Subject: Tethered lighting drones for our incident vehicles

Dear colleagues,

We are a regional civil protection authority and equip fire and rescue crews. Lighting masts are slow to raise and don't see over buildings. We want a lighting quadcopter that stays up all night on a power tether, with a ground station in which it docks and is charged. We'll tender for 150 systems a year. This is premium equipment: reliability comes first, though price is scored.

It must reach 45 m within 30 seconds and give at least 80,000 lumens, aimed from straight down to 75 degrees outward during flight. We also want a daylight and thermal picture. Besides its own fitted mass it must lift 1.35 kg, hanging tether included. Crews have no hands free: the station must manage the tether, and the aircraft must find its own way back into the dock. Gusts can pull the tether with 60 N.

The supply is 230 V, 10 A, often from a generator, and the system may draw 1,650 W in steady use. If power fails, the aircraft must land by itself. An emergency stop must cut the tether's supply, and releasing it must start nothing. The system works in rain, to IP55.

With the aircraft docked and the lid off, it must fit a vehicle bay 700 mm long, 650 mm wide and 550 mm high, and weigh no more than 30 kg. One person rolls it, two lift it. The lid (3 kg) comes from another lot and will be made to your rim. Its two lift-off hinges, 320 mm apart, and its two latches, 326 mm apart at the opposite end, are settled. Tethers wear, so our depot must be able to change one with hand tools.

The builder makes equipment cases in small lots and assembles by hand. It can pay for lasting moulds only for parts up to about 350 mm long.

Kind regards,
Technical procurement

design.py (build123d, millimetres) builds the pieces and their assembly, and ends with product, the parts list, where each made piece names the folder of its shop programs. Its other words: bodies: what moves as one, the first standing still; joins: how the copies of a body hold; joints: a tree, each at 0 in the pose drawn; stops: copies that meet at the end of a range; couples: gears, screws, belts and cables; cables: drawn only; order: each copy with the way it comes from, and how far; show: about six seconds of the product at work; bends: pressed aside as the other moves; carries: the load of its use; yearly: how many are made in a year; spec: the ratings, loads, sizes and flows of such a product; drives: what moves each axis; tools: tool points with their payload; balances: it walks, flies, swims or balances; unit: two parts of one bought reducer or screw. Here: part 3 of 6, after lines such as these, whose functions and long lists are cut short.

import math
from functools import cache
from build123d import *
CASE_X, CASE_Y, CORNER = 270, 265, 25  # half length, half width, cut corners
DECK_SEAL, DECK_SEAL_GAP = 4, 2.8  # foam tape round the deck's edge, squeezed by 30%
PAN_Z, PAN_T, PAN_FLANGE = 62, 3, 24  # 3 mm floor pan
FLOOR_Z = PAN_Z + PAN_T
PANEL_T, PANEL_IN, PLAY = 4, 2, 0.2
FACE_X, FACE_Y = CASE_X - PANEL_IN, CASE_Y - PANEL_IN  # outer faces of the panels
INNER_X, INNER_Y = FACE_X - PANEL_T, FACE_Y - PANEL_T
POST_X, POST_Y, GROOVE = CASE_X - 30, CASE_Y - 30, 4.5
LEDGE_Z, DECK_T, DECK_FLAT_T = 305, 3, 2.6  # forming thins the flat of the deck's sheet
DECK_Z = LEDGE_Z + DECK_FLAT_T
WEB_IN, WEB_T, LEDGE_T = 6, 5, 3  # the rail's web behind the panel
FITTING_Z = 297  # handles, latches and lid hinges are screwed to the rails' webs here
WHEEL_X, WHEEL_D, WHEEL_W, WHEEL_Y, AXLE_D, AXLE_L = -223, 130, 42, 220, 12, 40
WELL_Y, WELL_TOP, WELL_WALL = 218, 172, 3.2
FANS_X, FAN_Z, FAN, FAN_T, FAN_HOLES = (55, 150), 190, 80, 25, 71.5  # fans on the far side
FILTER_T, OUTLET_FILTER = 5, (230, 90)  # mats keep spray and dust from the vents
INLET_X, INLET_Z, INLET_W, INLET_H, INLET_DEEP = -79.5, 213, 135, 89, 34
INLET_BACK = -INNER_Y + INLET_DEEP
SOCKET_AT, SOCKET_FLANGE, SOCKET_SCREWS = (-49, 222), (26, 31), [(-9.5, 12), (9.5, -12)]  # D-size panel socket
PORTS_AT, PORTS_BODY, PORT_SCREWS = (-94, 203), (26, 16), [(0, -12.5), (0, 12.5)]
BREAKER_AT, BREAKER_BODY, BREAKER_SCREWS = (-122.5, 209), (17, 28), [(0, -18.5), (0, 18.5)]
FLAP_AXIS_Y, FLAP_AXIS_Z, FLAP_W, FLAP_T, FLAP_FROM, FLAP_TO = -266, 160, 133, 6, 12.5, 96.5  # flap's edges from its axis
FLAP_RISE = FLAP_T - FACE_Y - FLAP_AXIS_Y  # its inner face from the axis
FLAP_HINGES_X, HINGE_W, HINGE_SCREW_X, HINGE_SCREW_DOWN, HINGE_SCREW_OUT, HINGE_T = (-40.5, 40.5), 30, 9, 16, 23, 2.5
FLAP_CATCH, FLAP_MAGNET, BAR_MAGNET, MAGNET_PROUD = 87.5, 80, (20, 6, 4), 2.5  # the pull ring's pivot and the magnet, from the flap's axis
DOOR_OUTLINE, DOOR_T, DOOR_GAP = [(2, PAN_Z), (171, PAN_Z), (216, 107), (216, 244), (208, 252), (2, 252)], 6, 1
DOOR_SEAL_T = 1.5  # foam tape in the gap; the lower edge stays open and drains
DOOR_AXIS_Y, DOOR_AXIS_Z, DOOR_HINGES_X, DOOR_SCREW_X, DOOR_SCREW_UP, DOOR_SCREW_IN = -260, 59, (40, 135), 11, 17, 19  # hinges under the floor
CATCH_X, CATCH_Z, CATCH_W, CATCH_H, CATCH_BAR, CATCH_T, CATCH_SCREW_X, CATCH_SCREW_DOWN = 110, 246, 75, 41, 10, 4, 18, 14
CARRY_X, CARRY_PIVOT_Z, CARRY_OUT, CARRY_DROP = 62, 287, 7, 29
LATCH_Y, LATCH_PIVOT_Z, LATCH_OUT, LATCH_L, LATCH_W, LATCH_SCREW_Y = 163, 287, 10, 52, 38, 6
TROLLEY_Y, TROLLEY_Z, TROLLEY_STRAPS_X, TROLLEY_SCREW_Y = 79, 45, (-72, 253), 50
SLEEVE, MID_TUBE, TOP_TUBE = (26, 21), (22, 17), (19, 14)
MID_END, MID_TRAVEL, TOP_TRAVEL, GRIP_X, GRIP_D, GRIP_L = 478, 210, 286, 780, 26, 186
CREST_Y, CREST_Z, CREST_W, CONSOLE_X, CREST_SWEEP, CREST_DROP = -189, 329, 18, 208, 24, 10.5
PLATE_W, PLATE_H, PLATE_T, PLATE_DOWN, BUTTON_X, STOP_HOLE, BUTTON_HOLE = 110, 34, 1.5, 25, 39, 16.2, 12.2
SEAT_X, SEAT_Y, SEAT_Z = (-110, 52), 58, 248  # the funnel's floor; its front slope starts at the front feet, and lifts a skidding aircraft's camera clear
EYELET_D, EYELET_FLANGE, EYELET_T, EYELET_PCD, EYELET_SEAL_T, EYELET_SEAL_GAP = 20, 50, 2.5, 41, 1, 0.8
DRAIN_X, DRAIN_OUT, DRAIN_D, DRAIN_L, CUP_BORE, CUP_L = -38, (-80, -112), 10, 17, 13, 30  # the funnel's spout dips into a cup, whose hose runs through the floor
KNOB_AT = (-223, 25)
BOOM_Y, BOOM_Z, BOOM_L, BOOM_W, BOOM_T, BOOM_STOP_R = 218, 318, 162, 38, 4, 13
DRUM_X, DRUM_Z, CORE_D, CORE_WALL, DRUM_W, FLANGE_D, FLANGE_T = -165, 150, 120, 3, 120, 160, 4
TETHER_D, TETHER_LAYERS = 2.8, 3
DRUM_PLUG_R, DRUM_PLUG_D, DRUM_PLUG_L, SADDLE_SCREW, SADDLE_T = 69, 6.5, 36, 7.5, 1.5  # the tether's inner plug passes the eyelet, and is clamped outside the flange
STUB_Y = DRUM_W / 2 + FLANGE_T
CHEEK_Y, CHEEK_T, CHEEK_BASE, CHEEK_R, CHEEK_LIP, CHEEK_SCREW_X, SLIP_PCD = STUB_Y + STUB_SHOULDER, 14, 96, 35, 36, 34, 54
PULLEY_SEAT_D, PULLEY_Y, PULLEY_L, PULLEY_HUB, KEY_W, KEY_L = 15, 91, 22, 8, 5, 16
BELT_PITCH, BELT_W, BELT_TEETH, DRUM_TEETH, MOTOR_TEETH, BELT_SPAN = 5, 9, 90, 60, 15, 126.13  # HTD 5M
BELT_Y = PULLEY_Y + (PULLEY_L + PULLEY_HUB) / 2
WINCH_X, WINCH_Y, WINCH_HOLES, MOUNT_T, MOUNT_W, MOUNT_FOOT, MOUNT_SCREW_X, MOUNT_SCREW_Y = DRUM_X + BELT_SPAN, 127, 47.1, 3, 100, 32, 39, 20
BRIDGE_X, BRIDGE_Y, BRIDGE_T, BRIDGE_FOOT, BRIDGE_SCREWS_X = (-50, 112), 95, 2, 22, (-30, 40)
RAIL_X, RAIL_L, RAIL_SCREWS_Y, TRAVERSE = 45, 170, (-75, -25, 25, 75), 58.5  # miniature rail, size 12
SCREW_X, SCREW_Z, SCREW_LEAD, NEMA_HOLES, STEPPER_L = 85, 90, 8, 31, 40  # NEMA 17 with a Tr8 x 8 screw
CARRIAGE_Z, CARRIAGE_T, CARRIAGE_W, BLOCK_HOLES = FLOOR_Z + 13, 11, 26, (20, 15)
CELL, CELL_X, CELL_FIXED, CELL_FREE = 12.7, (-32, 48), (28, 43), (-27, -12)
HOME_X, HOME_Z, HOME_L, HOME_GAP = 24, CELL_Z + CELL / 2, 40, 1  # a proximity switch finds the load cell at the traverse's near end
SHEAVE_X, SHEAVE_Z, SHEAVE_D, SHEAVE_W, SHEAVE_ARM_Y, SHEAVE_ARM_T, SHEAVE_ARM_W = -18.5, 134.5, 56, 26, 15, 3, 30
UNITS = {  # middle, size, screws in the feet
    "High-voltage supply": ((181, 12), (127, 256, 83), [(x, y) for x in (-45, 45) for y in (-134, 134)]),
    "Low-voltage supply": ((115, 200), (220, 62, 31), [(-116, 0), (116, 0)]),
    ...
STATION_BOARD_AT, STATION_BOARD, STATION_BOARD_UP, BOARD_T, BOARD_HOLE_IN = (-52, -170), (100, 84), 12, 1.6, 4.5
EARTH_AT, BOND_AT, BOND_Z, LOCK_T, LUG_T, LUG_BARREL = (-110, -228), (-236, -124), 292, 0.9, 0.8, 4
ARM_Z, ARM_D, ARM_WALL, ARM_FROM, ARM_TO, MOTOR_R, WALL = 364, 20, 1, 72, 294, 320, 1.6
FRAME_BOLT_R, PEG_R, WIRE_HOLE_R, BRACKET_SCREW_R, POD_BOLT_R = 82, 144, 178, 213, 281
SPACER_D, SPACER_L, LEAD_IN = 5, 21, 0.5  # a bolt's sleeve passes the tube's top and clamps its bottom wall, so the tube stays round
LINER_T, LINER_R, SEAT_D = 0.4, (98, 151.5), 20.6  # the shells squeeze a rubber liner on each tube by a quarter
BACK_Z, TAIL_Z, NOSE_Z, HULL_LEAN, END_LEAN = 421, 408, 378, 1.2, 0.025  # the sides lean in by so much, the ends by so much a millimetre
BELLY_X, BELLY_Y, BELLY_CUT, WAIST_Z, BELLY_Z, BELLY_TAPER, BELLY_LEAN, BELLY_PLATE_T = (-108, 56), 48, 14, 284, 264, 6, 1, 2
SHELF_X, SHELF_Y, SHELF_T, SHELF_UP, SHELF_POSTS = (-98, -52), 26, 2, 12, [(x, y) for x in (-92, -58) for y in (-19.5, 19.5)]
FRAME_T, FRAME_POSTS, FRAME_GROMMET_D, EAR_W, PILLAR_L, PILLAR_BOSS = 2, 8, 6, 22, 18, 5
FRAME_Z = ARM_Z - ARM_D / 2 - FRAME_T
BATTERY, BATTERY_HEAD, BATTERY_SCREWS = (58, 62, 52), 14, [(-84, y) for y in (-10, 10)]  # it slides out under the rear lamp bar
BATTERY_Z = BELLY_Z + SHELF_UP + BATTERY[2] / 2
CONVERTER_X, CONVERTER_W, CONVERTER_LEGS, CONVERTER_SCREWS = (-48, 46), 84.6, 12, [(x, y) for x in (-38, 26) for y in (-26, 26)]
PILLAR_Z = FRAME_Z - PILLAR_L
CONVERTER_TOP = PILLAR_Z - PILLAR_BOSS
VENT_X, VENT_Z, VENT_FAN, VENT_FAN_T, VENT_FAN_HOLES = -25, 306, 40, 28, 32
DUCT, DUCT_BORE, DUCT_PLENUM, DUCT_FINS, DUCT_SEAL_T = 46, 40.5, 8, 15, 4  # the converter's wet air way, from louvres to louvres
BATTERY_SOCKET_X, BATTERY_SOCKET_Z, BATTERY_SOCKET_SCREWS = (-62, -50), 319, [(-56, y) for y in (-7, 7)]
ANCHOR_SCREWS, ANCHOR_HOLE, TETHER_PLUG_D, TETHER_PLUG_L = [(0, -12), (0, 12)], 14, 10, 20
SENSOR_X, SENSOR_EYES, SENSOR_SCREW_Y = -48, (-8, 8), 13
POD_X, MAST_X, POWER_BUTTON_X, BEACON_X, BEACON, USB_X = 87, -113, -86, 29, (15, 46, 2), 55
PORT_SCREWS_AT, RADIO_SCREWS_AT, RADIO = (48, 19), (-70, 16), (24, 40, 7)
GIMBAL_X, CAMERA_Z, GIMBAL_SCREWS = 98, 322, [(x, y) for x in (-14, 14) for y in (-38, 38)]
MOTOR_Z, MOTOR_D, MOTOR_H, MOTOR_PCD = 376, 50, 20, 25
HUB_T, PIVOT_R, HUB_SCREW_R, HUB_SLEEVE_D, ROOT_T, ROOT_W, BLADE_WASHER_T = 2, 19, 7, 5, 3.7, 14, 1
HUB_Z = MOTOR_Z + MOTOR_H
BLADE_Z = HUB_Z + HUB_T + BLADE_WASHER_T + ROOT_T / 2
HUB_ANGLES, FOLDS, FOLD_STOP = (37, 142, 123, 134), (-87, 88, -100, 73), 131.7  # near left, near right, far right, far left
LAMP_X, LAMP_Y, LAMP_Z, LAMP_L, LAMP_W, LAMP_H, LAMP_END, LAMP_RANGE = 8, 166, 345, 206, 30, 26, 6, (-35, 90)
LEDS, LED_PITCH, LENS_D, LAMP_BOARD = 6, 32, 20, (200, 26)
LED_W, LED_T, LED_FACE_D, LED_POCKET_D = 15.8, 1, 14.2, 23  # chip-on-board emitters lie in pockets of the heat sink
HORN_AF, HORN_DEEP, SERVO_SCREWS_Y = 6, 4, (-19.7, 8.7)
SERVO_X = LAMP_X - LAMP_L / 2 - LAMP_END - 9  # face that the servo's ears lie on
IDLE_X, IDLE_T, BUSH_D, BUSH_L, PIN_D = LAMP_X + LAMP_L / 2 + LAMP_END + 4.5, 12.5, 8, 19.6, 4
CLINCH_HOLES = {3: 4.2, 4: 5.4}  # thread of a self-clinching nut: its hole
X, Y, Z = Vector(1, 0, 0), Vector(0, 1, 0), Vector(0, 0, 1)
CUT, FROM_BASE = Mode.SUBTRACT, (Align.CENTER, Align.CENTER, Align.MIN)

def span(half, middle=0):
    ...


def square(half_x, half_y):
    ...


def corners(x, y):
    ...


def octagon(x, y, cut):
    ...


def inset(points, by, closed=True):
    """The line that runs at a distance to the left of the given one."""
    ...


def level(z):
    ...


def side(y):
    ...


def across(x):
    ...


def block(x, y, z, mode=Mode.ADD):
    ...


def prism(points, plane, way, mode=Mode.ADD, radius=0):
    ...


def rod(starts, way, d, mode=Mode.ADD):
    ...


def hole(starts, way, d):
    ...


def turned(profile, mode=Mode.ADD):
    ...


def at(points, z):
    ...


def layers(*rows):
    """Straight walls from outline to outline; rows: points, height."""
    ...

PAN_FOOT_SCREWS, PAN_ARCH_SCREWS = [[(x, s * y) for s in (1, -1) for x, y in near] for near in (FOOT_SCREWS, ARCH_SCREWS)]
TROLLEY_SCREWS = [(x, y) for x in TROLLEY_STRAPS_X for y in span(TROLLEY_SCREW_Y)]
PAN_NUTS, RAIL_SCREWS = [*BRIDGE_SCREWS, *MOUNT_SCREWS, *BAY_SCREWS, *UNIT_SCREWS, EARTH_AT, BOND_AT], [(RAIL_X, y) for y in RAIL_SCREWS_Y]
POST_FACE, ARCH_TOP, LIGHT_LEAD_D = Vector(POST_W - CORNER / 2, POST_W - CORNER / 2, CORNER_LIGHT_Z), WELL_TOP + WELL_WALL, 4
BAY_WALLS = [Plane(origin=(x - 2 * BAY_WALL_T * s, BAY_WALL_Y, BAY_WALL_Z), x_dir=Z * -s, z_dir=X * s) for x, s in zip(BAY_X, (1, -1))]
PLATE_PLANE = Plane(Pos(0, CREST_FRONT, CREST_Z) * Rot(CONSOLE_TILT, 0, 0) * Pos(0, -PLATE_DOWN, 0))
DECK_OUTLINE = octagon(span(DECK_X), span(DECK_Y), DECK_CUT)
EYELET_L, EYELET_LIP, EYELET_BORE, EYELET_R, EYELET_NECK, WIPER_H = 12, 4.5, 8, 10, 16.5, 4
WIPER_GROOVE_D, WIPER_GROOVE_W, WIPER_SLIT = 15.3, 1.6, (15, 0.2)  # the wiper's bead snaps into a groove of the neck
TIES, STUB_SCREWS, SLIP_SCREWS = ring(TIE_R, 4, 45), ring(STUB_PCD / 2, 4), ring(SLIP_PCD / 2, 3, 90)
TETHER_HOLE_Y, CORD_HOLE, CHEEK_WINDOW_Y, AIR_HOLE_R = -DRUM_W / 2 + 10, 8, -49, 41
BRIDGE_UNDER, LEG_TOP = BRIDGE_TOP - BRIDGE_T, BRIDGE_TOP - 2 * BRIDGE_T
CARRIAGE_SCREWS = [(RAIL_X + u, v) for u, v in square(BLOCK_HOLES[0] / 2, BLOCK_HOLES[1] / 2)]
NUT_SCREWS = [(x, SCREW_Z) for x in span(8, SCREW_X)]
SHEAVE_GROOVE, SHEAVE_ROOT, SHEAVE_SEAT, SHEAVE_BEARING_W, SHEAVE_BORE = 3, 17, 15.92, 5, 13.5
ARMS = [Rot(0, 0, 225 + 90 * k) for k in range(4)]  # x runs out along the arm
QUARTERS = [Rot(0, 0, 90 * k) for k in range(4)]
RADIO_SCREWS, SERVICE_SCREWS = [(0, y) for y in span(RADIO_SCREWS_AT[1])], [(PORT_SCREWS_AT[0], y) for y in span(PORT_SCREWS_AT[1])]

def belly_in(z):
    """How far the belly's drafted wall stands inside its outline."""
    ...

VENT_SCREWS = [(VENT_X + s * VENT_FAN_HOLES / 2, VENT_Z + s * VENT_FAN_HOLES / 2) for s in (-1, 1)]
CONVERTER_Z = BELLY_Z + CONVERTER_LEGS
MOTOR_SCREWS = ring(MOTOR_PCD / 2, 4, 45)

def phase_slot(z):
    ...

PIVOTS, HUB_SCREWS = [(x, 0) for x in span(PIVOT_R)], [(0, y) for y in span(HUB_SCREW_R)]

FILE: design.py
# ---- Standard parts
HEADS = {  # thread: head diameter, head height, key
    "ISO4762": {3: (5.5, 3, 2.5), 4: (7, 4, 3), 5: (8.5, 5, 4)},
    "ISO7380": {3: (5.7, 1.65, 2), 4: (7.6, 2.2, 2.5), 5: (9.5, 2.75, 3)},
    "TAPPING": {2.2: (4, 1.8, 1.5), 2.9: (5.5, 2.4, 2), 4.2: (8, 3.1, 3), 4.8: (9.5, 3.7, 3)},
}
NUTS = {"ISO10511 M3": (5.5, 4), "ISO7040 M5": (8, 6.2), "ISO4035 M8": (13, 4)}
CLINCH_BODIES = {3: 6.3, 4: 7.9}


def screw(d, length, head_d, head_h, key, domed=False, shoulder=(0, 0)):
    with BuildPart() as part:
        Cylinder(head_d / 2, head_h, align=FROM_BASE)
        fillet(part.edges().sort_by(Axis.Z)[-1], head_h * (0.7 if domed else 0.1))
        rod([(0, 0, 0)], Z * -(length + shoulder[1]), d)
        if shoulder[0]:
            rod([(0, 0, 0)], Z * -shoulder[1], shoulder[0])
        with BuildSketch(level(head_h)):
            RegularPolygon(key / 2, 6, major_radius=False)
        extrude(amount=-0.55 * head_h, mode=CUT)
    return part.part


def sleeve(d, bore, z):
    with BuildPart() as part:
        rod([(0, 0, z[0])], Z * (z[1] - z[0]), d)
        if bore:
            hole([(0, 0, z[0])], Z * (z[1] - z[0]), bore)
    return part.part


def hexagon(z, af, height):
    with BuildSketch() as flat:
        RegularPolygon(af / 2, 6, major_radius=False)
    extrude(level(z) * flat.sketch, amount=height)


@cache
def standard(name):
    """A screw, nut, insert, standoff, pin, clip or magnet by its catalogue name."""
    family, size = name.split()
    d, *rest = [float(v) for v in size.lstrip("M").split("x")]
    if family in HEADS:
        return screw(d, rest[0], *HEADS[family][d], domed=family != "ISO4762")
    if name in NUTS:
        with BuildPart() as nut:
            hexagon(0, *NUTS[name])
            hole([(0, 0, 0)], Z * 10, d)
        return nut.part
    if family == "CLINCH":
        with BuildPart() as nut:
            turned([(d / 2, -0.9), (CLINCH_HOLES[d] / 2, -0.9), (CLINCH_HOLES[d] / 2, 0), (CLINCH_BODIES[d] / 2, 0), (CLINCH_BODIES[d] / 2, d / 2), (d / 2, d / 2)])
        return nut.part
    if family == "DIN6799":
        with BuildPart() as clip:
            turned(corners((d / 2, d), (0, 0.7)))
            block((0, d), span(0.438 * d), (0, 0.7), CUT)
        return clip.part
    length = rest[0]
    return sleeve(*{"INSERT": (d + 1, d, (-length, 0)), "ISO4026": (d, 0, (-length, 0)), "STANDOFF": (CLINCH_HOLES[3], d, (0, length)), "MAGNET": (d, 0, (0, length)), "ISO2338": (d, 0, (0, length))}[family])


def make_grommet(d, t, bore, lip):
    """For a hole d in a panel that reaches from z = 0 down to -t."""
    with BuildPart() as grommet:
        turned([(bore / 2, lip), (d / 2 + lip, lip), (d / 2 + lip, 0), (d / 2, 0), (d / 2, -t), (d / 2 + lip, -t), (d / 2 + lip, -t - lip), (bore / 2, -t - lip)])
    return grommet.part


def make_tube_grommet(d, wall):
    """As it sits in the wall of a tube along z; its hole runs along x."""
    metal = sleeve(d, d - 2 * wall, span(CORD_HOLE)) - Solid.make_cylinder(CORD_HOLE / 2, d, Plane.YZ)
    with BuildPart() as grommet:
        turned(corners((d / 2 - wall - 1, d / 2 + 1), span(CORD_HOLE)))
        rod([(0, 0, 0)], X * d, CORD_HOLE + 3, Mode.INTERSECT)
        add(metal, mode=CUT)
        hole([(0, 0, 0)], X * d, 5.2)
    return grommet.part


def make_key():  # DIN 6885 A
    with BuildPart() as key:
        with BuildSketch():
            SlotOverall(KEY_L, KEY_W)
        extrude(amount=KEY_W)
    return key.part


# ---- Bought units of the case
def make_wheel():
    r = WHEEL_D / 2
    with BuildPart() as wheel:
        turned([(39, 0), (r, 0), (r, WHEEL_W), (39, WHEEL_W)])
        fillet([e for e in wheel.edges().filter_by(GeomType.CIRCLE) if e.radius > r - 1], 10)
        hub = WELL_Y + AXLE_L - WHEEL_Y - 0.3
        turned([(AXLE_D / 2 + 0.1, -1.8), (12, -1.8), (12, WHEEL_W / 2 - 2), (40, WHEEL_W / 2 - 2), (40, WHEEL_W / 2 + 2), (12, WHEEL_W / 2 + 2), (12, hub), (AXLE_D / 2 + 0.1, hub)])
        with Locations((0, 0, WHEEL_W / 2)), PolarLocations(25.5, 14):  # spokes
            Box(29, 3, WHEEL_W - 10)
    return wheel.part


def tube_box(x, size, mode=Mode.ADD, sides=(0,), play=0):
    for y in sides:
        prism(octagon(span(size[0] / 2 + play, y), span(size[1] / 2 + play), 2.5), across(x[0]), X * (x[1] - x[0]), mode)


MID_BACK, TOP_BACK, STOP_L = 60, 370, 18  # inner ends of the drawn-out tubes


def make_trolley_sleeves():
    with BuildPart() as part:
        sides, back = span(TROLLEY_Y), MID_BACK - MID_TRAVEL
        for x in TROLLEY_STRAPS_X:
            block(span(12, x), span(TROLLEY_Y + 13), (4, PAN_Z - TROLLEY_Z))
        tube_box((back - 3, FACE_X), SLEEVE, sides=sides)
        tube_box((back, FACE_X), MID_TUBE, CUT, sides, 0.15)
        tube_box((back, MID_BACK + STOP_L), MID_TUBE, CUT, sides, 0.9)
        block((back, MID_BACK + STOP_L), sides, span(2.5), CUT)  # slots for the yoke
        hole(at(TROLLEY_SCREWS, PAN_Z - TROLLEY_Z), Z * -10, 4)
    return part.part


def make_trolley_tubes():
    sides = span(TROLLEY_Y)
    with BuildPart() as part:
        tube_box((MID_BACK, MID_END), MID_TUBE, sides=sides)
        tube_box((MID_BACK, MID_BACK + STOP_L), MID_TUBE, sides=sides, play=0.75)
        block((MID_BACK + 1, MID_BACK + STOP_L - 1), sides, span(2))  # yoke
        tube_box((TOP_BACK - TOP_TRAVEL, MID_END), TOP_TUBE, CUT, sides, 0.15)
        tube_box((TOP_BACK - TOP_TRAVEL, TOP_BACK + STOP_L), TOP_TUBE, CUT, sides, 0.7)
    return part.part


def make_trolley_top_tube():
    with BuildPart() as part:
        tube_box((TOP_BACK, GRIP_X - 4), TOP_TUBE)
        tube_box((TOP_BACK, TOP_BACK + STOP_L), TOP_TUBE, play=0.55)
        tube_box((TOP_BACK + 2, GRIP_X - 4), TOP_TUBE, CUT, play=-1)
        hole([(GRIP_X - 8, 0, -8)], Z * 16, 3)
    return part.part


def make_trolley_grip():
    with BuildPart() as grip:
        rod([(GRIP_X, -GRIP_L / 2, 0)], Y * GRIP_L, GRIP_D - 3)
        for way in (-1, 1):
            rod([(GRIP_X, way * GRIP_L / 2, 0)], Y * -way * 40, GRIP_D)
        fillet([e for e in grip.edges().filter_by(GeomType.CIRCLE) if abs(e.arc_center.Y) > GRIP_L / 2 - 1], 3)
        block((GRIP_X, GRIP_X + 13), span(20), span(5))  # release button
        tube_box((GRIP_X - 20, GRIP_X - 4), TOP_TUBE, CUT, span(TROLLEY_Y))
        rod([(GRIP_X - 8, y, -8) for y in span(TROLLEY_Y)], Z * 16, 3)  # rivets
    return grip.part


def make_carry_mount():
    """On the near side; z = 0 at the pivot, y = 0 on the panel."""
    with BuildPart() as mount:
        prism([(0, -4), (0, 21.8), (-10, 21.8), (-13, 17), (-13, -4)], across(-7.5), X * 15, radius=1.5)
        block(span(3.2), (-14, 1), (-5, 4), CUT)
        rod([(-7, -CARRY_OUT, 0)], X * 14, 3)
        hole([(0, 0, FITTING_Z - CARRY_PIVOT_Z)], Y * -14, 5.3)
        hole([(0, -7, FITTING_Z - CARRY_PIVOT_Z)], Y * -7, 10)
    return mount.part


def make_carry_handle():
    with BuildPart() as bail:
        prism([(-CARRY_X - 7, -8), (-CARRY_X - 7, -CARRY_DROP + 6), (-CARRY_X + 1, -CARRY_DROP), (CARRY_X - 1, -CARRY_DROP), (CARRY_X + 7, -CARRY_DROP + 6), (CARRY_X + 7, -8), (CARRY_X - 7, -8), (CARRY_X - 10, -15), (10 - CARRY_X, -15), (7 - CARRY_X, -8)], side(-CARRY_OUT - 7), Y * 14, radius=2)
        hole([(x, 1, 3) for x in (-33, -11, 11, 33)], Y * -16, 42)  # finger grooves
        for x in span(CARRY_X):
            block(span(3, x), span(4, -CARRY_OUT), (-9, 0))
            rod([(x - 3, -CARRY_OUT, 0)], X * 6, 8)
        hole([(-CARRY_X - 4, -CARRY_OUT, 0)], X * (2 * CARRY_X + 8), 3.15)
    return bail.part


def make_latch_base():
    """On the handle end; z = 0 at the pivot, x = 0 on the panel."""
    with BuildPart() as base:
        block((0, 3), span(LATCH_W / 2), (-34, 17))
        block((0, LATCH_OUT + 5), span(LATCH_W / 2), (-12, -3.5))
        block((0, LATCH_OUT + 4), span(LATCH_W / 2 - 7.2), (-4, 4))
        rod([(LATCH_OUT, -LATCH_W / 2 - 1, 0)], Y * (LATCH_W + 2), 3)
        for way in (-1, 1):  # rivet heads
            rod([(LATCH_OUT, way * (LATCH_W / 2 + 0.2), 0)], Y * way * 1.2, 5.5)
        block((0, LATCH_OUT - 3.5), span(LATCH_W / 2), (14, 17))
        hole([(0, y, FITTING_Z - LATCH_PIVOT_Z) for y in span(LATCH_SCREW_Y)], X * 3, 4.3)
    return base.part


def make_latch_loop():
    with BuildPart() as loop:
        with BuildSketch(side(-LATCH_W / 2)):
            with Locations((LATCH_OUT + LATCH_L / 2 - 1, 0)):
                SlotCenterToCenter(LATCH_L - 2, 7)
        extrude(amount=-LATCH_W)
        block((0, LATCH_OUT + LATCH_L - 7), span(LATCH_W / 2 - 7), span(5), CUT)
        rod([(LATCH_OUT + LATCH_L - 2.5, -LATCH_W / 2 - 1.2, 0)], Y * (LATCH_W + 2.4), 5.5)  # heads of the end pin
        hole([(LATCH_OUT, -LATCH_W, 0)], Y * 2 * LATCH_W, 3.15)
    return loop.part


def make_flap_hinge_leaf():
    """The axis is x; the panel's face lies at y = 3."""
    with BuildPart() as leaf:
        block(span(HINGE_W / 2), (0.5, 3), (-HINGE_SCREW_DOWN - 5, 0))
        block(span(HINGE_W / 2), (-6, 3), (-7, -2.5))  # the open flap rests on this ledge
        rod([(-HINGE_W / 2, 0, 0)], X * HINGE_W, 6)
        block(span(9.2), (-7, 3), (-2.5, 4), CUT)
        rod([(-10, 0, 0)], X * 20, 2)
        hole([(x, 3, -HINGE_SCREW_DOWN) for x in span(HINGE_SCREW_X)], Y * -3, 3.2)
    return leaf.part


def make_flap_hinge_arm():
    with BuildPart() as arm:
        prism([(0, -2.5), (-FLAP_FROM, -2.5), (-FLAP_FROM, FLAP_RISE), (3 - FLAP_FROM, FLAP_RISE), (3 - FLAP_FROM, 2.5), (0, 2.5)], across(-9), X * 18)
        rod([(-9, 0, 0)], X * 18, 5)
        prism(octagon(span(HINGE_W / 2), (-HINGE_SCREW_OUT - 5, 3 - FLAP_FROM), 2), level(FLAP_RISE), Z * -HINGE_T)
        hole([(-9, 0, 0)], X * 18, 2.1)
        hole([(x, -HINGE_SCREW_OUT, FLAP_RISE) for x in span(HINGE_SCREW_X)], Z * -HINGE_T, 3)
    return arm.part


def make_bar_magnet():
    with BuildPart() as magnet:
        Box(*BAR_MAGNET, align=FROM_BASE)
    return magnet.part

def make_door_seal():
    with BuildPart() as seal:
        prism(DOOR_OUTLINE, Plane.XY, Z * PANEL_T)
        prism(inset(DOOR_OUTLINE, DOOR_SEAL_T), Plane.XY, Z * PANEL_T, CUT)
        block((0, CASE_X), (PAN_Z, PAN_Z + DOOR_SEAL_T + 1), (0, PANEL_T), CUT)
    return seal.part


def make_door_hinge_leaf():
    """The axis is x; the pan's underside lies at z = 3."""
    with BuildPart() as leaf:
        block(span(HINGE_W / 2), (0, DOOR_SCREW_IN + 6), (-2, 3))
        rod([(-HINGE_W / 2, 0, 0)], X * HINGE_W, 5)
        block(span(7.2), (-5, 7.5), (-5, 6), CUT)
        rod([(-10, 0, 0)], X * 20, 2.5)
        hole([(x, DOOR_SCREW_IN, 3) for x in span(DOOR_SCREW_X)], Z * -5, 3)
    return leaf.part


def make_door_hinge_arm():
    face, top = DOOR_T - FACE_Y - DOOR_AXIS_Y, DOOR_SCREW_UP - 4
    with BuildPart() as arm:
        rod([(-7, 0, 0)], X * 14, 5)
        prism([(face, top), (face, 3.5), (-1, 2), (1, -2), (face + 3, 1), (face + 3, top)], across(-7), X * 14)
        block(span(HINGE_W / 2), (face, face + 2), span(5, DOOR_SCREW_UP))
        hole([(-7, 0, 0)], X * 14, 2.6)
        hole([(x, face, DOOR_SCREW_UP) for x in span(HINGE_SCREW_X)], Y * 2, 3.3)
    return arm.part


def make_catch_base():
    """The ring's pivot is x; it lies on the door at z = 0."""
    with BuildPart() as base:
        block(span(CATCH_W / 2 - CATCH_BAR - 0.4), (5 + CATCH_BAR + 0.6 - CATCH_H, 5), (0, CATCH_T + 1))
        fillet(base.edges().filter_by(Axis.Z), 2)
        rod([(6 - CATCH_W / 2, 0, CATCH_T / 2)], X * (CATCH_W - 12), 1.8)
        hole([(x, -CATCH_SCREW_DOWN, 0) for x in span(CATCH_SCREW_X)], Z * (CATCH_T + 0.6), 3)
    return base.part


def make_pull_ring():
    with BuildPart() as pull:
        block(span(CATCH_W / 2), (5 - CATCH_H, 0), (0, CATCH_T))
        fillet(pull.edges().filter_by(Axis.Z).group_by(Axis.Y)[0], 3)
        rod([(-CATCH_W / 2, 0, CATCH_T / 2)], X * CATCH_W, CATCH_T)
        block(span(CATCH_W / 2 - CATCH_BAR), (5 + CATCH_BAR - CATCH_H, 5), (0, CATCH_T), CUT)
        hole([(5.8 - CATCH_W / 2, 0, CATCH_T / 2)], X * (CATCH_W - 11.6), 1.9)
    return pull.part


def make_mains_socket():
    with BuildPart() as socket:
        prism(corners(span(SOCKET_FLANGE[0] / 2), span(SOCKET_FLANGE[1] / 2)), Plane.XY, Z * 2.5, radius=3.5)
        rod([(0, 0, -28)], Z * 34, 24)
        hole([(0, 0, -12)], Z * 18, 19.2)
        hole(at(SOCKET_SCREWS, 0), Z * 2.5, 3.2)
    return socket.part


def make_mains_plug():
    with BuildPart() as plug:
        turned([(0, -12), (9.5, -12), (9.5, 6), (13.5, 6), (14, 40), (13, 58), (0, 58)])
        block(span(4), (12, 16.5), (12, 40))  # latch slider
    return plug.part


def make_plug_nut():
    with BuildPart() as nut:
        turned([(0, 58), (12, 58), (12, 70), (7, 80), (0, 80)])
    return nut.part


def make_data_ports():
    with BuildPart() as ports:
        prism(octagon(span(14.5), span(16), 2), Plane.XY, Z * 1.5)
        block(span(PORTS_BODY[0] / 2), span(PORTS_BODY[1] / 2), (-20, 0))
        block((-11, 2), span(5.5), (-12, 2), CUT)  # RJ45
        block((5, 11), span(6.5), (-9, 2), CUT)  # USB-A
        hole(at(PORT_SCREWS, 0), Z * 2, 3.2)
    return ports.part


def make_mains_breaker():
    half_x, half_y = BREAKER_BODY[0] / 2, BREAKER_BODY[1] / 2
    with BuildPart() as breaker:
        prism(octagon(span(half_x + 1.5), span(half_y + 8), 2), Plane.XY, Z * 1.5)
        block(span(half_x), span(half_y), (-28, 3))
        prism([(-11, 3), (11, 3), (11, 8), (0, 4.5), (-11, 4)], across(-6), X * 12)  # rocker, under its boot
        hole(at(BREAKER_SCREWS, 0), Z * 2, 3.2)
    return breaker.part


def light_bar(size, t):
    with BuildPart() as bar:
        with BuildSketch():
            SlotOverall(*size)
        extrude(amount=t)
    return bar.part


def make_fan(size, t, pitch, screw_d):
    with BuildPart() as fan:
        with BuildSketch():
            RectangleRounded(size, size, size / 16)
            Circle(size / 2 - 1.5, mode=CUT)
            Circle(size / 5)
        extrude(amount=t)
        for k in range(7):
            with Locations(Rot(0, 0, 360 * k / 7) * Pos(size / 3, 0, t / 2) * Rot(35, 0, 0)):
                Box(size / 3.4, size / 5.5, 0.8)
        for turn in (45, 135):  # struts
            with Locations((0, 0, t - 0.75)):
                Box(size, 2, 1.5, rotation=(0, 0, turn))
        hole(at(square(pitch / 2, pitch / 2), 0), Z * t, screw_d)
    return fan.part


def make_filter_frame():
    with BuildPart() as frame:
        with BuildSketch():
            RectangleRounded(FAN, FAN, FAN / 16)
            Circle(FAN / 2 - 2, mode=CUT)
        extrude(amount=FILTER_T)
        hole(at(square(FAN_HOLES / 2, FAN_HOLES / 2), 0), Z * FILTER_T, 5)
    return frame.part


def make_deck_seal():
    with BuildPart() as seal:
        prism(inset(DECK_OUTLINE, -DECK_SEAL), level(LEDGE_Z), Z * DECK_SEAL)
        prism(DECK_OUTLINE, level(LEDGE_Z), Z * DECK_SEAL, CUT)
    return seal.part


def make_drain_fitting():
    r = DRAIN_D / 2 - 0.1
    with BuildPart() as fitting:
        turned([(3.5, 1), (8, 1), (8, 0), (r, 0), (r, -4), (4.2, -4), (4.2, 6 - DRAIN_L), (r, 6 - DRAIN_L), (4.2, -DRAIN_L), (3.5, -DRAIN_L)])
    return fitting.part


def make_drain_cup():
    """Its flange lies under the bridge, at z = 0."""
    r = CUP_BORE / 2
    with BuildPart() as cup:
        turned([(r, BRIDGE_T), (r + 1, BRIDGE_T), (r + 1, 0), (r + 4, 0), (r + 4, -1.5), (r + 1, -1.5), (r + 1, -16), (4.2, -20), (4.2, 6 - CUP_L), (4.9, 6 - CUP_L), (4.2, -CUP_L), (3.5, -CUP_L), (3.5, -19), (r, -15.5)])
    return cup.part


def make_tether_wiper():
    """A cap whose bead sits in the eyelet's groove; the four lips of its floor give way where the tether leads aside."""
    r, bead, bead_z = EYELET_NECK / 2 - 0.15, WIPER_GROOVE_D / 2, WIPER_H - WIPER_GROOVE_W + 0.1
    with BuildPart() as wiper:
        turned([(bead, WIPER_H), (r + 1, WIPER_H), (r + 1, -1), (TETHER_D / 2, -5), (TETHER_D / 2, -4.2), (r, -0.3), (r, bead_z), (bead, bead_z)])
        with Locations((0, 0, -5)), PolarLocations(0, 2, angular_range=180):
            Box(*WIPER_SLIT, 5, align=FROM_BASE, mode=CUT)
    return wiper.part


def make_unit(name):
    """A cased electric unit with screw feet, louvres and a terminal strip."""
    _, (length, width, height), feet = UNITS[name]
    with BuildPart() as unit:
        prism(octagon(span(length / 2), span(width / 2), 2), Plane.XY, Z * height)
        for x, y in feet:
            block(span(6, x), span(6, y), (0, 2))
        hole(at(feet, 0), Z * 2, 4.5)
        block((-length / 2, 12 - length / 2), span(width / 3), (height - 12, height), CUT)
        rod([(6 - length / 2, k * width / 8, height - 12) for k in range(-2, 3)], Z * 3, 4.5)
        if "supply" in name:
            with Locations((10, 0, height)), GridLocations(10, 0, int(length / 14), 1):
                Box(4, 0.7 * width, 3, mode=CUT)
    return unit.part


def make_panel_switch(collar, rise, d, deep, head=0):
    """A panel control's body: a collar in front of the panel and a thread behind it."""
    with BuildPart() as body:
        turned([(0, -deep), (d / 2 - 1, -deep), (d / 2 - 1, 8 - deep), (d / 2, 8 - deep), (d / 2, 0), (collar / 2, 0), (collar / 2, rise - 0.6), (collar / 2 - 1, rise), (0, rise)])
        if head:  # a guide for the mushroom head
            hole([(0, 0, 0)], Z * rise, head)
        else:
            turned([(d / 2 - 1.6, rise - 0.6), (d / 2 - 1.2, rise - 0.6), (d / 2 - 1.2, rise), (d / 2 - 1.6, rise)], CUT)
    return body.part


def make_panel_nut(d):
    with BuildPart() as nut:
        hexagon(0, d + 3, 2.5)
        hole([(0, 0, 0)], Z * 2.5, d)
    return nut.part


def make_stop_head():
    with BuildPart() as head:
        rod([(0, 0, 13)], Z * 13, 30)
        fillet(head.edges().sort_by(Axis.Z)[-1], 6)
        rod([(0, 0, 4)], Z * 10, 13)
        hole([(0, 0, 25.2)], Z * 1, 13)
    return head.part


def make_potentiometer():
    with BuildPart() as body:
        turned([(0, -12), (3.5, -12), (3.5, 0), (8, 0), (8, 1.5), (5, 1.5), (5, 9), (0, 9)])
    return body.part


def make_tension_knob():
    with BuildPart() as knob:
        turned([(0, 9.05), (5.05, 9.05), (5.05, 1.7), (8.5, 1.7), (8.5, 13), (7.5, 14), (0, 14)])
        with Locations((0, 0, 9)), PolarLocations(8.8, 16):
            Cylinder(0.8, 12, mode=CUT)
    return knob.part


def make_antenna(d, height, stud, skirt=0):
    with BuildPart() as antenna:
        turned([(0, -stud), (4, -stud), (4, 0), (d / 2, 0), (d / 2, skirt + 3), (d / 2 - 0.6, skirt + 3.5), (d / 2 - 1.2, height), (0, height)])
        fillet(antenna.edges().sort_by(Axis.Z)[-1], 2.5)
    return antenna.part


# ---- Bought units of the winch
def pitch_radius(teeth):
    return teeth * BELT_PITCH / (2 * math.pi)


def make_pulley(teeth, bore, hub, key=0):
    r = pitch_radius(teeth) - 0.57
    with BuildPart() as pulley:
        rod([(0, 0, 0)], Z * PULLEY_HUB, hub)
        rod([(0, 0, PULLEY_HUB), (0, 0, PULLEY_L - 1.5)], Z * 1.5, 2 * r + 5)
        with BuildSketch(level(PULLEY_HUB + 1.5)):
            Circle(r)
            with PolarLocations(r, teeth):
                SlotOverall(4.4, 3.2, mode=CUT)
        extrude(amount=PULLEY_L - PULLEY_HUB - 3)
        hole([(0, 0, 0)], Z * PULLEY_L, bore)
        if key:
            block((0, bore / 2 + 2.3), span(key / 2), (0, PULLEY_L), CUT)
        hole([(0, 0, PULLEY_HUB / 2)], X * hub, 4)
    return pulley.part


BELT_LEAN = math.asin((pitch_radius(DRUM_TEETH) - pitch_radius(MOTOR_TEETH)) / BELT_SPAN)


def on_belt(s, out):
    """The point that lies s along the belt from the back of the drum's pulley, and so far outside the pitch line."""
    big, small, half = pitch_radius(DRUM_TEETH), pitch_radius(MOTOR_TEETH), BELT_PITCH * BELT_TEETH / 2
    up, s = (1, s) if s <= half else (-1, 2 * half - s)
    wrap = big * (math.pi / 2 + BELT_LEAN)
    if s < wrap:
        return (-(big + out) * math.cos(s / big), up * (big + out) * math.sin(s / big))
    if s - wrap < BELT_SPAN * math.cos(BELT_LEAN):
        return ((big + out) * math.sin(BELT_LEAN) + (s - wrap) * math.cos(BELT_LEAN), up * ((big + out) * math.cos(BELT_LEAN) - (s - wrap) * math.sin(BELT_LEAN)))
    return (BELT_SPAN + (small + out) * math.cos((half - s) / small), up * (small + out) * math.sin((half - s) / small))


def make_belt():
    tooth = [(-1.5, -0.6), (-1.2, -1.8), (-0.5, -2.5), (0.5, -2.5), (1.2, -1.8), (1.5, -0.6)]
    with BuildPart() as belt:
        prism([on_belt(k * BELT_PITCH / 2, 1.2) for k in range(2 * BELT_TEETH)], level(-BELT_W / 2), Z * BELT_W)
        prism([on_belt((k * BELT_PITCH + u) % (BELT_PITCH * BELT_TEETH), out) for k in range(BELT_TEETH) for u, out in tooth], level(-BELT_W / 2), Z * BELT_W, CUT)
    return belt.part


def make_square_motor(size, length, pilot, pitch, screw_d, screw_deep, shaft, back=0):
    """Its face lies at z = 0, the shaft points to +z."""
    with BuildPart() as motor:
        prism(octagon(span(size / 2), span(size / 2), 3), Plane.XY, Z * -length)
        rod([(0, 0, 0)], Z * 1.6, pilot)
        if back:  # brake, encoder and driver
            prism(octagon(span(size / 2 - 3), span(size / 2 - 3), 6), level(-length), Z * -back)
        hole(at(square(pitch / 2, pitch / 2), 0), Z * -screw_deep, screw_d)
        hole([(0, 0, -25)], Z * 27, shaft + 0.1)
    return motor.part


def make_home_switch():
    with BuildPart() as switch:
        turned([(0, 0), (3.6, 0), (4, -0.4), (4, 4 - HOME_L), (3, 4 - HOME_L), (3, -HOME_L), (0, -HOME_L)])
    return switch.part


def make_plug_saddle():
    """The plug lies along y; the saddle squeezes it by 0.2."""
    r, reach = DRUM_PLUG_D / 2, SADDLE_SCREW + 3.2
    with BuildPart() as saddle:
        block(span(reach), span(4), (0, SADDLE_T))
        block(span(r + 1), span(4), (0, r - 0.2))
        rod([(0, -4, r - 0.2)], Y * 8, DRUM_PLUG_D + 2)
        block(span(r), span(4), (-2, r - 0.2), CUT)
        block(span(reach), span(4), (-2, 0), CUT)
        hole([(0, -4, r - 0.2)], Y * 8, DRUM_PLUG_D)
        hole([(x, 0, 0) for x in span(SADDLE_SCREW)], Z * SADDLE_T, 3.4)
    return saddle.part


def make_slip_ring_rotor():
    with BuildPart() as rotor:
        turned([(2, -10), (3, -10), (3, 1.5), (3.95, 1.5), (3.95, 21.8), (2, 21.8)])
    return rotor.part


def make_winch_shaft():
    with BuildPart() as shaft:
        rod([(0, 0, -25)], Z * 53, 8)
        block((3.5, 5), span(4), (4, 28), CUT)  # flat
    return shaft.part


def make_lead_nut():
    with BuildPart() as nut:
        turned([(4.05, 0), (4.05, 3.5), (11, 3.5), (11, 0)])
        turned([(4.05, -11), (5.1, -11), (5.1, 0), (4.05, 0)])
        hole([(x - SCREW_X, 0, 0) for x, _ in NUT_SCREWS], Z * 3.5, 3.3)
    return nut.part


def make_guide_rail():
    with BuildPart() as rail:
        block(span(6), span(RAIL_L / 2), (0, 8))
        hole([(x, -RAIL_L / 2, 5.5) for x in span(6)], Y * RAIL_L, 2)
        hole([(0, y, 0) for y in RAIL_SCREWS_Y], Z * 8, 3.5)
        hole([(0, y, 3.5) for y in RAIL_SCREWS_Y], Z * 5, 6)
        for x, y in square(4.5, TRAVERSE + 17.5 + 1):  # end stops
            block(span(1, x), span(1, y), (7, 10))
    return rail.part


def make_guide_block():
    with BuildPart() as part:
        block(span(13.5), span(17.5), (3, 13))
        block(span(6.05), span(18), (0, 8.05), CUT)
        rod([(x, -17.5, 5.5) for x in span(6)], Y * 35, 1.9)
        hole([(x - RAIL_X, y, 13) for x, y in CARRIAGE_SCREWS], Z * -4, 3)
    return part.part


def make_load_cell():
    with BuildPart() as cell:
        block(CELL_X, span(CELL / 2), (0, CELL))
        hole([(sum(CELL_X) / 2 + x, -CELL, CELL / 2) for x in (-6, 0, 6)], Y * 2 * CELL, 9)
        hole([(x, 0, 0) for x in CELL_FIXED], Z * CELL, 4.3)
        hole([(x, 0, 0) for x in CELL_FREE], Z * CELL, 4)
    return cell.part


def make_earth_lug():
    with BuildPart() as lug:
        Cylinder(4.25, LUG_T, align=FROM_BASE)
        block((0, 7.6), span(1.7), (0, LUG_T))
        rod([(7, 0, LUG_BARREL / 2)], X * 10, LUG_BARREL)
        hole([(8, 0, LUG_BARREL / 2)], X * 9, 3)
        hole([(0, 0, 0)], Z * LUG_T, 4.3)
    return lug.part


def make_slip_ring():
    with BuildPart() as body:
        turned([(4.1, 0), (31, 0), (31, 2.5), (12.5, 2.5), (12.5, 38), (0, 38), (0, 22), (4.1, 22)])
        hole(at(SLIP_SCREWS, 0), Z * 2.5, 3.4)
    return body.part


def make_tether_coil():
    r, turns = CORE_D / 2 + TETHER_LAYERS * TETHER_D, int(DRUM_W / TETHER_D)
    ripple = [(r - 0.7 * (k % 2 == 0), (k / turns - 1) * (DRUM_W / 2 - 0.1)) for k in range(2 * turns + 1)]
    with BuildPart() as coil:
        turned([(CORE_D / 2, ripple[0][1]), *ripple, (CORE_D / 2, ripple[-1][1])])
        hole([(0, 0, TETHER_HOLE_Y)], X * (CORE_D / 2 + 1.2), CORD_HOLE + 4)  # it starts at the grommet
    return coil.part


# ---- Bought units of the aircraft
def make_motor_base():
    with BuildPart() as base:
        turned([(5.5, 0), (23, 0), (23, 3), (16, 4), (7, 4), (7, 14), (5.5, 14), (5.5, 9), (4.5, 9), (4.5, 5), (5.5, 5)])
        hole(at(MOTOR_SCREWS, 0), Z * 4, 3)
        extrude(phase_slot(0), amount=4, mode=CUT)
    return base.part


def make_motor_windings():
    with BuildPart() as stator:
        with BuildSketch(level(5.5)):  # pole shoes and yoke
            Circle(21.5)
            Circle(20, mode=CUT)
            with PolarLocations(21, 12, 15):
                Rectangle(4, 2, mode=CUT)
            Circle(11)
        extrude(amount=8)
        with Locations((0, 0, 9.5)), PolarLocations(15.4, 12):  # twelve coils
            Box(9.8, 5.2, 10.4)
        Cylinder(7, 30, mode=CUT)
    return stator.part


def make_motor_bell():
    r = MOTOR_D / 2
    with BuildPart() as bell:
        turned([(r - 1.3, 4.5), (r, 4.5), (r, 16.5), (r - 2, 18.5), (11, 18.5), (11, MOTOR_H), (2.5, MOTOR_H), (2.5, MOTOR_H + 4), (0, MOTOR_H + 4), (0, -1.2), (3.4, -1.2), (3.4, -0.1), (2.48, -0.1), (2.48, 14.1), (3.4, 14.1), (3.4, 15.5), (11, 15.5), (11, 16.5), (r - 1.3, 16.5)])
        for k in range(6):  # the windings show between six spokes
            prism([(12, -4.2), (21.5, -9), (23, 0), (21.5, 9), (12, 4.2)], Plane(Rot(0, 0, 60 * k) * Pos(0, 0, 16.5)), Z * 3, CUT)
        with Locations((0, 0, 9.5)), PolarLocations(22.9, 14):  # magnets
            Box(2, 7.5, 9)
        hole(at(HUB_SCREWS, MOTOR_H), Z * -4.5, 3)
    return bell.part


def make_motor_driver():
    with BuildPart() as driver:
        block(span(15), span(11), (0, 4))
        with Locations((-3, 0, 4.5)), GridLocations(7.5, 9, 3, 2):
            Box(5, 6, 1)
        rod([(11, -9, 7.5)], Y * 18, 7.5)
    return driver.part


def make_servo_case():
    """The output's axis is x; its ears lie on x = 0."""
    with BuildPart() as case:
        block((-22, 4), (-17, 6), span(6))
        block((0, 2), (SERVO_SCREWS_Y[0] - 2.4, SERVO_SCREWS_Y[1] + 2.4), span(6))
        rod([(4, 0, 0)], X * 2, 11)
        hole([(0, y, 0) for y in SERVO_SCREWS_Y], X * 2, 2.4)
        hole([(-2, 0, 0)], X * 8, 5.1)
    return case.part


def make_servo_horn():
    with BuildPart() as horn:
        rod([(-2, 0, 0)], X * 11, 5)
        rod([(6.2, 0, 0)], X * 2.8, 10)
        with BuildSketch(across(9)):
            RegularPolygon(HORN_AF / 2, 6, major_radius=False)
        extrude(amount=HORN_DEEP - 0.2)
    return horn.part


def make_lamp_grommet():
    with BuildPart() as grommet:
        turned([(1.4, 1.2), (3.5, 1.2), (3.5, 0), (2.75, 0), (2.75, -1.7), (3.2, -1.7), (2.5, -2.9), (1.4, -2.9)])
    return grommet.part


def make_led_lens():  # its cup closes round the emitter, half a millimetre off the board
    rim, mouth = LAMP_H / 2 - BOARD_T - 0.5, LED_FACE_D / 2 + 0.2
    with BuildPart() as lens:
        turned([(0, 0), (LENS_D / 2, 0), (LENS_D / 2, WALL), (LENS_D / 2 + 1, WALL), (LENS_D / 2 + 1, WALL + 1), (LENS_D / 2, WALL + 1), (mouth + 0.8, rim), (mouth, rim), (mouth - 1, 4), (0, 4)])
    return lens.part


def make_led():
    """Its front lies at z = 0 and looks down."""
    with BuildPart() as led:
        block(span(LED_W / 2), span(LED_W / 2), (0, LED_T))
        rod([(0, 0, 0)], Z * -0.7, LED_FACE_D)
    return led.part


def make_arm_liner():
    with BuildPart() as liner:
        rod([(LINER_R[0], 0, 0)], X * (LINER_R[1] - LINER_R[0]), ARM_D + 2 * LINER_T)
        hole([(LINER_R[0], 0, 0)], X * (LINER_R[1] - LINER_R[0]), ARM_D)
        hole([(PEG_R, 0, 0)], -Z * ARM_D, 5)
    return liner.part


def make_battery_socket():
    """It hangs under the centre frame; its nose enters the battery."""
    with BuildPart() as socket:
        block(BATTERY_SOCKET_X, span(12), (BATTERY_SOCKET_Z, FRAME_Z))
        block((BATTERY_SOCKET_X[0] - 6, BATTERY_SOCKET_X[0]), span(10), (BATTERY_SOCKET_Z, BATTERY_SOCKET_Z + 6))
        hole(at(BATTERY_SOCKET_SCREWS, FRAME_Z), Z * -6, 3)
    return socket.part


def make_flight_battery():
    """It slides in along x, until the sealing lip of its head lies on the tail wall."""
    (length, width, height), tail = BATTERY, BELLY_X[0]
    low, high = span(height / 2 + 2, BATTERY_Z)
    foot = tail + BELLY_LEAN + (BELLY_TAPER - BELLY_LEAN) * (WAIST_Z - low) / (WAIST_Z - BELLY_Z)
    with BuildPart() as battery:
        prism(corners(span(width / 2), span(height / 2, BATTERY_Z)), across(tail), X * length, radius=3)
        head = [(tail - BATTERY_HEAD, low + BATTERY_HEAD), (tail - 3, low), (foot, low), (tail + BELLY_LEAN, WAIST_Z), (tail + belly_in(high), high), (tail - BATTERY_HEAD, high)]
        prism(head, side(-width / 2 - 2), Y * (width + 4))
        block((BATTERY_SOCKET_X[0], tail + length), span(12.3), (BATTERY_SOCKET_Z - 0.3, high), CUT)
        block((BATTERY_SOCKET_X[0] - 6.5, BATTERY_SOCKET_X[0]), span(10.2), (BATTERY_SOCKET_Z - 0.2, BATTERY_SOCKET_Z + 6.2), CUT)  # its contacts
        hole(at(BATTERY_SCREWS, BELLY_Z + SHELF_UP), Z * 7, 3)
    return battery.part


def make_converter():
    """A sealed case whose sides lean as the belly's do; its heat leaves by the fins of a duct that runs across it."""
    (back, front), half, fan_end = CONVERTER_X, CONVERTER_W / 2, VENT_FAN_T - CONVERTER_W / 2
    bore_x, bore_z = span(DUCT_BORE / 2, VENT_X), span(DUCT_BORE / 2, VENT_Z)
    with BuildPart() as converter:
        rows = [(half + belly_in(CONVERTER_Z) - belly_in(z), z) for z in (CONVERTER_Z, CONVERTER_TOP)]
        add(layers(*[([(back, -y), (front - 7, -y), (front, 7 - y), (front, y - 7), (front - 7, y), (back, y)], z) for y, z in rows]))
        block(bore_x, span(BELLY_Y), bore_z, CUT)
        with Locations((VENT_X, (fan_end + DUCT_PLENUM + half) / 2, VENT_Z)), GridLocations(DUCT_BORE / (DUCT_FINS + 1), 0, DUCT_FINS, 1):
            Box(0.6, half - fan_end - DUCT_PLENUM, DUCT_BORE)
        for x, z in VENT_SCREWS:  # the fan's lugs
            block(span(4.5, x), (fan_end, fan_end + DUCT_PLENUM), span(4.5, z))
        hole([(x, fan_end, z) for x, z in VENT_SCREWS], Y * 7.5, 3)
        rod(at(CONVERTER_SCREWS, BELLY_Z), Z * CONVERTER_LEGS, 6)
        hole([(0, 0, CONVERTER_Z)], Z * 4.5, TETHER_PLUG_D + 0.2)  # the tether's socket
        hole(at(CONVERTER_SCREWS, BELLY_Z), Z * 8, 3)
        rod(at(CONVERTER_SCREWS, CONVERTER_TOP), Z * PILLAR_BOSS, 7)
        hole(at(CONVERTER_SCREWS, PILLAR_Z), Z * -7, 3)
    return converter.part


def make_pillar():
    with BuildPart() as pillar:
        hexagon(0, 5, PILLAR_L)
        rod([(0, 0, 0)], Z * -6, 3)
        hole([(0, 0, PILLAR_L)], Z * -8, 3)
    return pillar.part


def make_down_sensor():
    with BuildPart() as sensor:
        block(span(15), span(16), (0, 9))
        rod([(x, 0, 0) for x in SENSOR_EYES], Z * -3, 10)
        hole([(x, 0, -3) for x in SENSOR_EYES], Z * 1.5, 7)
        hole([(0, y, 0) for y in span(SENSOR_SCREW_Y)], Z * 6, 3)
    return sensor.part


def make_service_port():
    """Its flange lies under the shell's back."""
    with BuildPart() as port:
        block(span(3), span(8), (-9, 0))
        block((PORT_SCREWS_AT[0] - USB_X - 4, 3), span(PORT_SCREWS_AT[1] + 3), (-WALL - 5, -WALL))
        block(span(1.6), span(4.5), (-6, 0), CUT)  # USB-C
        hole([(x - USB_X, y, -WALL) for x, y in SERVICE_SCREWS], Z * -5, 1.7)
    return port.part


def make_port_cover():
    with BuildPart() as cover:
        prism(octagon(span(4.5), span(14), 2), Plane.XY, Z * 1)
        block(span(1.7), span(4.6), (-3, 0))
    return cover.part


def make_radio():
    """Its top lies at z = 0."""
    length, width, height = RADIO
    with BuildPart() as radio:
        prism(corners((-3.5, length - 3.5), span(width / 2)), Plane.XY, Z * -height, radius=2)
        hole(at(RADIO_SCREWS, 0), Z * -6, 1.7)
    return radio.part


def make_landing_foot():
    with BuildPart() as foot:
        turned([(1.7, 0), (7.5, 0), (6, SEAT_Z - BELLY_Z + BELLY_PLATE_T), (3.3, SEAT_Z - BELLY_Z + BELLY_PLATE_T), (3.3, -4), (1.7, -4)])
    return foot.part


YAW_Z, ROLL_X, PITCH_Y = NOSE_Z - CAMERA_Z - 20, -25, -23  # where the gimbal's motors part, from the camera's middle


def make_gimbal_base():
    top = NOSE_Z - CAMERA_Z
    with BuildPart() as base:
        prism(octagon(span(19), span(43), 4), level(top), Z * -1.5)
        rod(at(square(12, 22), top - 1.5), Z * -8, 10)  # four dampers
        prism(octagon(span(17), span(28), 4), level(top - 9.5), Z * -1.5)
        rod([(0, 0, top - 11)], Z * (YAW_Z + 11 - top), 26)
        hole([(0, 0, YAW_Z)], Z * 7, 6.1)
        hole(at(GIMBAL_SCREWS, top), Z * -1.5, 3.4)
    return base.part


def make_gimbal_yaw_arm():
    with BuildPart() as arm:
        rod([(0, 0, YAW_Z - 0.2)], Z * -4, 26)
        rod([(0, 0, YAW_Z - 1)], Z * 7.8, 6)
        prism([(0, YAW_Z - 0.2), (-27, YAW_Z - 0.2), (-37, 24), (-37, 0), (-33, 0), (-33, 22), (-25, YAW_Z - 4.2), (0, YAW_Z - 4.2)], side(-6), Y * 12)
        rod([(ROLL_X - 4.2, 0, 0)], X * -8, 24)
        hole([(ROLL_X - 4.2, 0, 0)], X * -6, 6.1)
    return arm.part


def make_gimbal_roll_arm():
    with BuildPart() as arm:
        rod([(ROLL_X, 0, 0)], X * -4, 22)
        rod([(ROLL_X, 0, 0)], X * -10, 6)
        prism([(ROLL_X, 0), (ROLL_X - 4, 0), (ROLL_X - 4, -21), (-21, PITCH_Y - 6), (0, PITCH_Y - 6), (0, PITCH_Y - 2), (-19, PITCH_Y - 2), (ROLL_X, -19)], level(-5), Z * 10)
        rod([(0, PITCH_Y + 3.8, 0)], Y * -10, 26)
        hole([(0, PITCH_Y - 6.2, 0)], Y * 1, 18)
        hole([(0, PITCH_Y + 3.8, 0)], Y * -6, 6.1)
    return arm.part


def make_camera():
    with BuildPart() as camera:
        prism([(-17, -16), (23, -16), (23, 16), (-17, 16)], side(-19), Y * 38, radius=7)
        rod([(0, -19, 0)], Y * -6, 6)
        for y, d in ((-8, 17), (10, 13)):  # colour and thermal lenses
            rod([(22, y, 0)], X * 4, d)
            hole([(26, y, 0)], X * -1.5, d - 3)
    return camera.part


# ---- Where each copy stands
def facing(point, way=Z):
    """A place whose z points that way; its x stays level."""
    way = Vector(way)
    return Plane(origin=point, x_dir=X if abs(way.X) < 0.9 else Y, z_dir=way).location


def up(points, z):
    return [Pos(x, y, z) for x, y in points]


def down(points, z):
    return [facing((x, y, z), -Z) for x, y in points]


def on_side(points, y, way):
    return [facing((x, y, z), way) for x, z in points]


def within(frames, places):
    return [frame * place for frame in frames for place in places]


HERE = [Location()]
CORNERS = [Pos(x * POST_X, y * POST_Y, 0) * Rot(0, 0, turn) for x, y, turn in ((1, -1, 270), (1, 1, 0), (-1, -1, 180), (-1, 1, 90))]
BOTH_SIDES = [Rot(0, 0, 0), Rot(0, 0, 180)]
FLAP_AXIS, FLAP_FACE = Pos(INLET_X, FLAP_AXIS_Y, FLAP_AXIS_Z), FLAP_RISE - FLAP_T
CATCHES = [FLAP_AXIS * Pos(0, -FLAP_CATCH, FLAP_FACE) * Rot(180, 0, 0), facing((CATCH_X, -FACE_Y, CATCH_Z), -Y)]
RING_PIVOT, RING_SWUNG = Pos(0, 0, CATCH_T / 2), 90
WHEELS = [facing((WHEEL_X, s * WHEEL_Y, WHEEL_D / 2), Y * s) for s in (-1, 1)]
CARRIES = within(BOTH_SIDES, [Pos(0, -FACE_Y, CARRY_PIVOT_Z)])
LATCHES = [Pos(FACE_X, y, LATCH_PIVOT_Z) for y in span(LATCH_Y)]
SOCKET, PORTS, BREAKER = on_side([SOCKET_AT, PORTS_AT, BREAKER_AT], INLET_BACK, -Y)
PLATE = PLATE_PLANE.location
STOP, BUTTONS = PLATE * Pos(0, 0, 2 * PLATE_T), [PLATE * Pos(x, 0, PLATE_T) for x in span(BUTTON_X)]
BUFFERS = [Plane(origin=(s * (CONSOLE_X / 2 - 2), CREST_Y - CREST_SWEEP / 2, CREST_Z - CREST_DROP * (0.5 - 2 / CONSOLE_X)), x_dir=(s * CONSOLE_X, -CREST_SWEEP, -CREST_DROP), z_dir=(s * CREST_DROP, 0, CONSOLE_X)).location for s in (-1, 1)]
BOOM = Pos(0, BOOM_Y, BOOM_Z)
DRUM = [facing((DRUM_X, 0, DRUM_Z), Y * s) for s in (1, -1)]  # drive end, slip ring end
STUBS = within(DRUM, [Pos(0, 0, STUB_Y)])
CHEEKS = [Plane(origin=(DRUM_X, s * CHEEK_Y, DRUM_Z), x_dir=X * -s, z_dir=Y * s).location for s in (1, -1)]
SLIP_RING = CHEEKS[1] * Pos(0, 0, CHEEK_T)
SADDLE = STUBS[1] * Rot(0, 0, 45) * Pos(DRUM_PLUG_R, 0, 0)
DRUM_PULLEY, WINCH = facing((DRUM_X, PULLEY_Y, DRUM_Z), Y), facing((WINCH_X, WINCH_Y, DRUM_Z), -Y)
MOTOR_PULLEY = facing((WINCH_X, 2 * BELT_Y - PULLEY_Y, DRUM_Z), -Y)
STEPPER, LEAD_NUT, SHEAVE = facing((SCREW_X, -BRIDGE_Y, SCREW_Z), Y), facing((SCREW_X, -CARRIAGE_W / 2, SCREW_Z), -Y), facing((SHEAVE_X, 0, SHEAVE_Z), -Y)
PODS = within(ARMS, [Pos(MOTOR_R, 0, 0)])
MOTORS = within(PODS, [Pos(0, 0, MOTOR_Z)])

HUBS = [Location(pod.position + Z * HUB_Z, (0, 0, angle)) for pod, angle in zip(PODS, HUB_ANGLES)]
BLADES = [hub * turn * Pos(PIVOT_R, 0, BLADE_Z - HUB_Z) * Rot(0, 0, fold) for hub, fold in zip(HUBS, FOLDS) for turn in BOTH_SIDES]
LAMPS = within(QUARTERS, [Pos(LAMP_X, -LAMP_Y, LAMP_Z)])
SERVOS = within(QUARTERS, [Pos(SERVO_X, -LAMP_Y, LAMP_Z)])
BUSHES = within(QUARTERS, [facing((IDLE_X + IDLE_T, -LAMP_Y, LAMP_Z), X)])
CAMERA = Pos(GIMBAL_X, 0, CAMERA_Z)
BELLY_UNDER = BELLY_Z - BELLY_PLATE_T
SPACER_Z = ARM_Z - math.sqrt((ARM_D / 2 - ARM_WALL) ** 2 - (SPACER_D / 2) ** 2)
SPACERS = {name: within(ARMS, [Pos(r, 0, SPACER_Z)]) for name, r in (("frame", FRAME_BOLT_R), ("pod", POD_BOLT_R))}
KNOB_PLACE, FANS = Pos(*KNOB_AT, DECK_Z), on_side([(x, FAN_Z) for x in FANS_X], INNER_Y, -Y)
EARTHS = up([EARTH_AT, BOND_AT], FLOOR_Z) + [Plane(origin=(WEB_IN + WEB_T - CASE_X, BOND_AT[1], BOND_Z), x_dir=-Z, z_dir=X).location]
DRAINS, CUP, EYELET = [Pos(DRAIN_X, 0, SEAT_Z), facing((*DRAIN_OUT, PAN_Z), -Z)], Pos(DRAIN_X, 0, BRIDGE_UNDER), Pos(0, 0, SEAT_Z + EYELET_SEAL_GAP)
HOME_TIP = -TRAVERSE - CELL / 2 - HOME_GAP
SHEAVE_BEARINGS = within([SHEAVE], [Pos(0, 0, SHEAVE_W / 2 - SHEAVE_BEARING_W), Rot(180, 0, 0) * Pos(0, 0, SHEAVE_W / 2 - SHEAVE_BEARING_W)])
SIDE_WALLS, LIGHT_SEAT = [wall.location for wall in BAY_WALLS], Plane(origin=POST_FACE, x_dir=Z, z_dir=X + Y).location

# Every machine screw of the aircraft, the winch, the axles and the boom that has no lock nut goes in with medium threadlocker,
# but for the root screws and boom screws: they bear on PC-ABS and ABS, and go in dry, locked by a nylon patch.
FASTENERS = {  # name: catalogue name, places
    "Pan nut": ("CLINCH M4", down(PAN_NUTS, PAN_Z)),
    "Arch nut": ("CLINCH M4", up(PAN_ARCH_SCREWS, FLOOR_Z)),
    "Rail nut": ("CLINCH M3", down(RAIL_SCREWS, PAN_Z)),
    "Pan screw": ("TAPPING 4.2x16", up(PAN_FOOT_SCREWS, FLOOR_Z)),
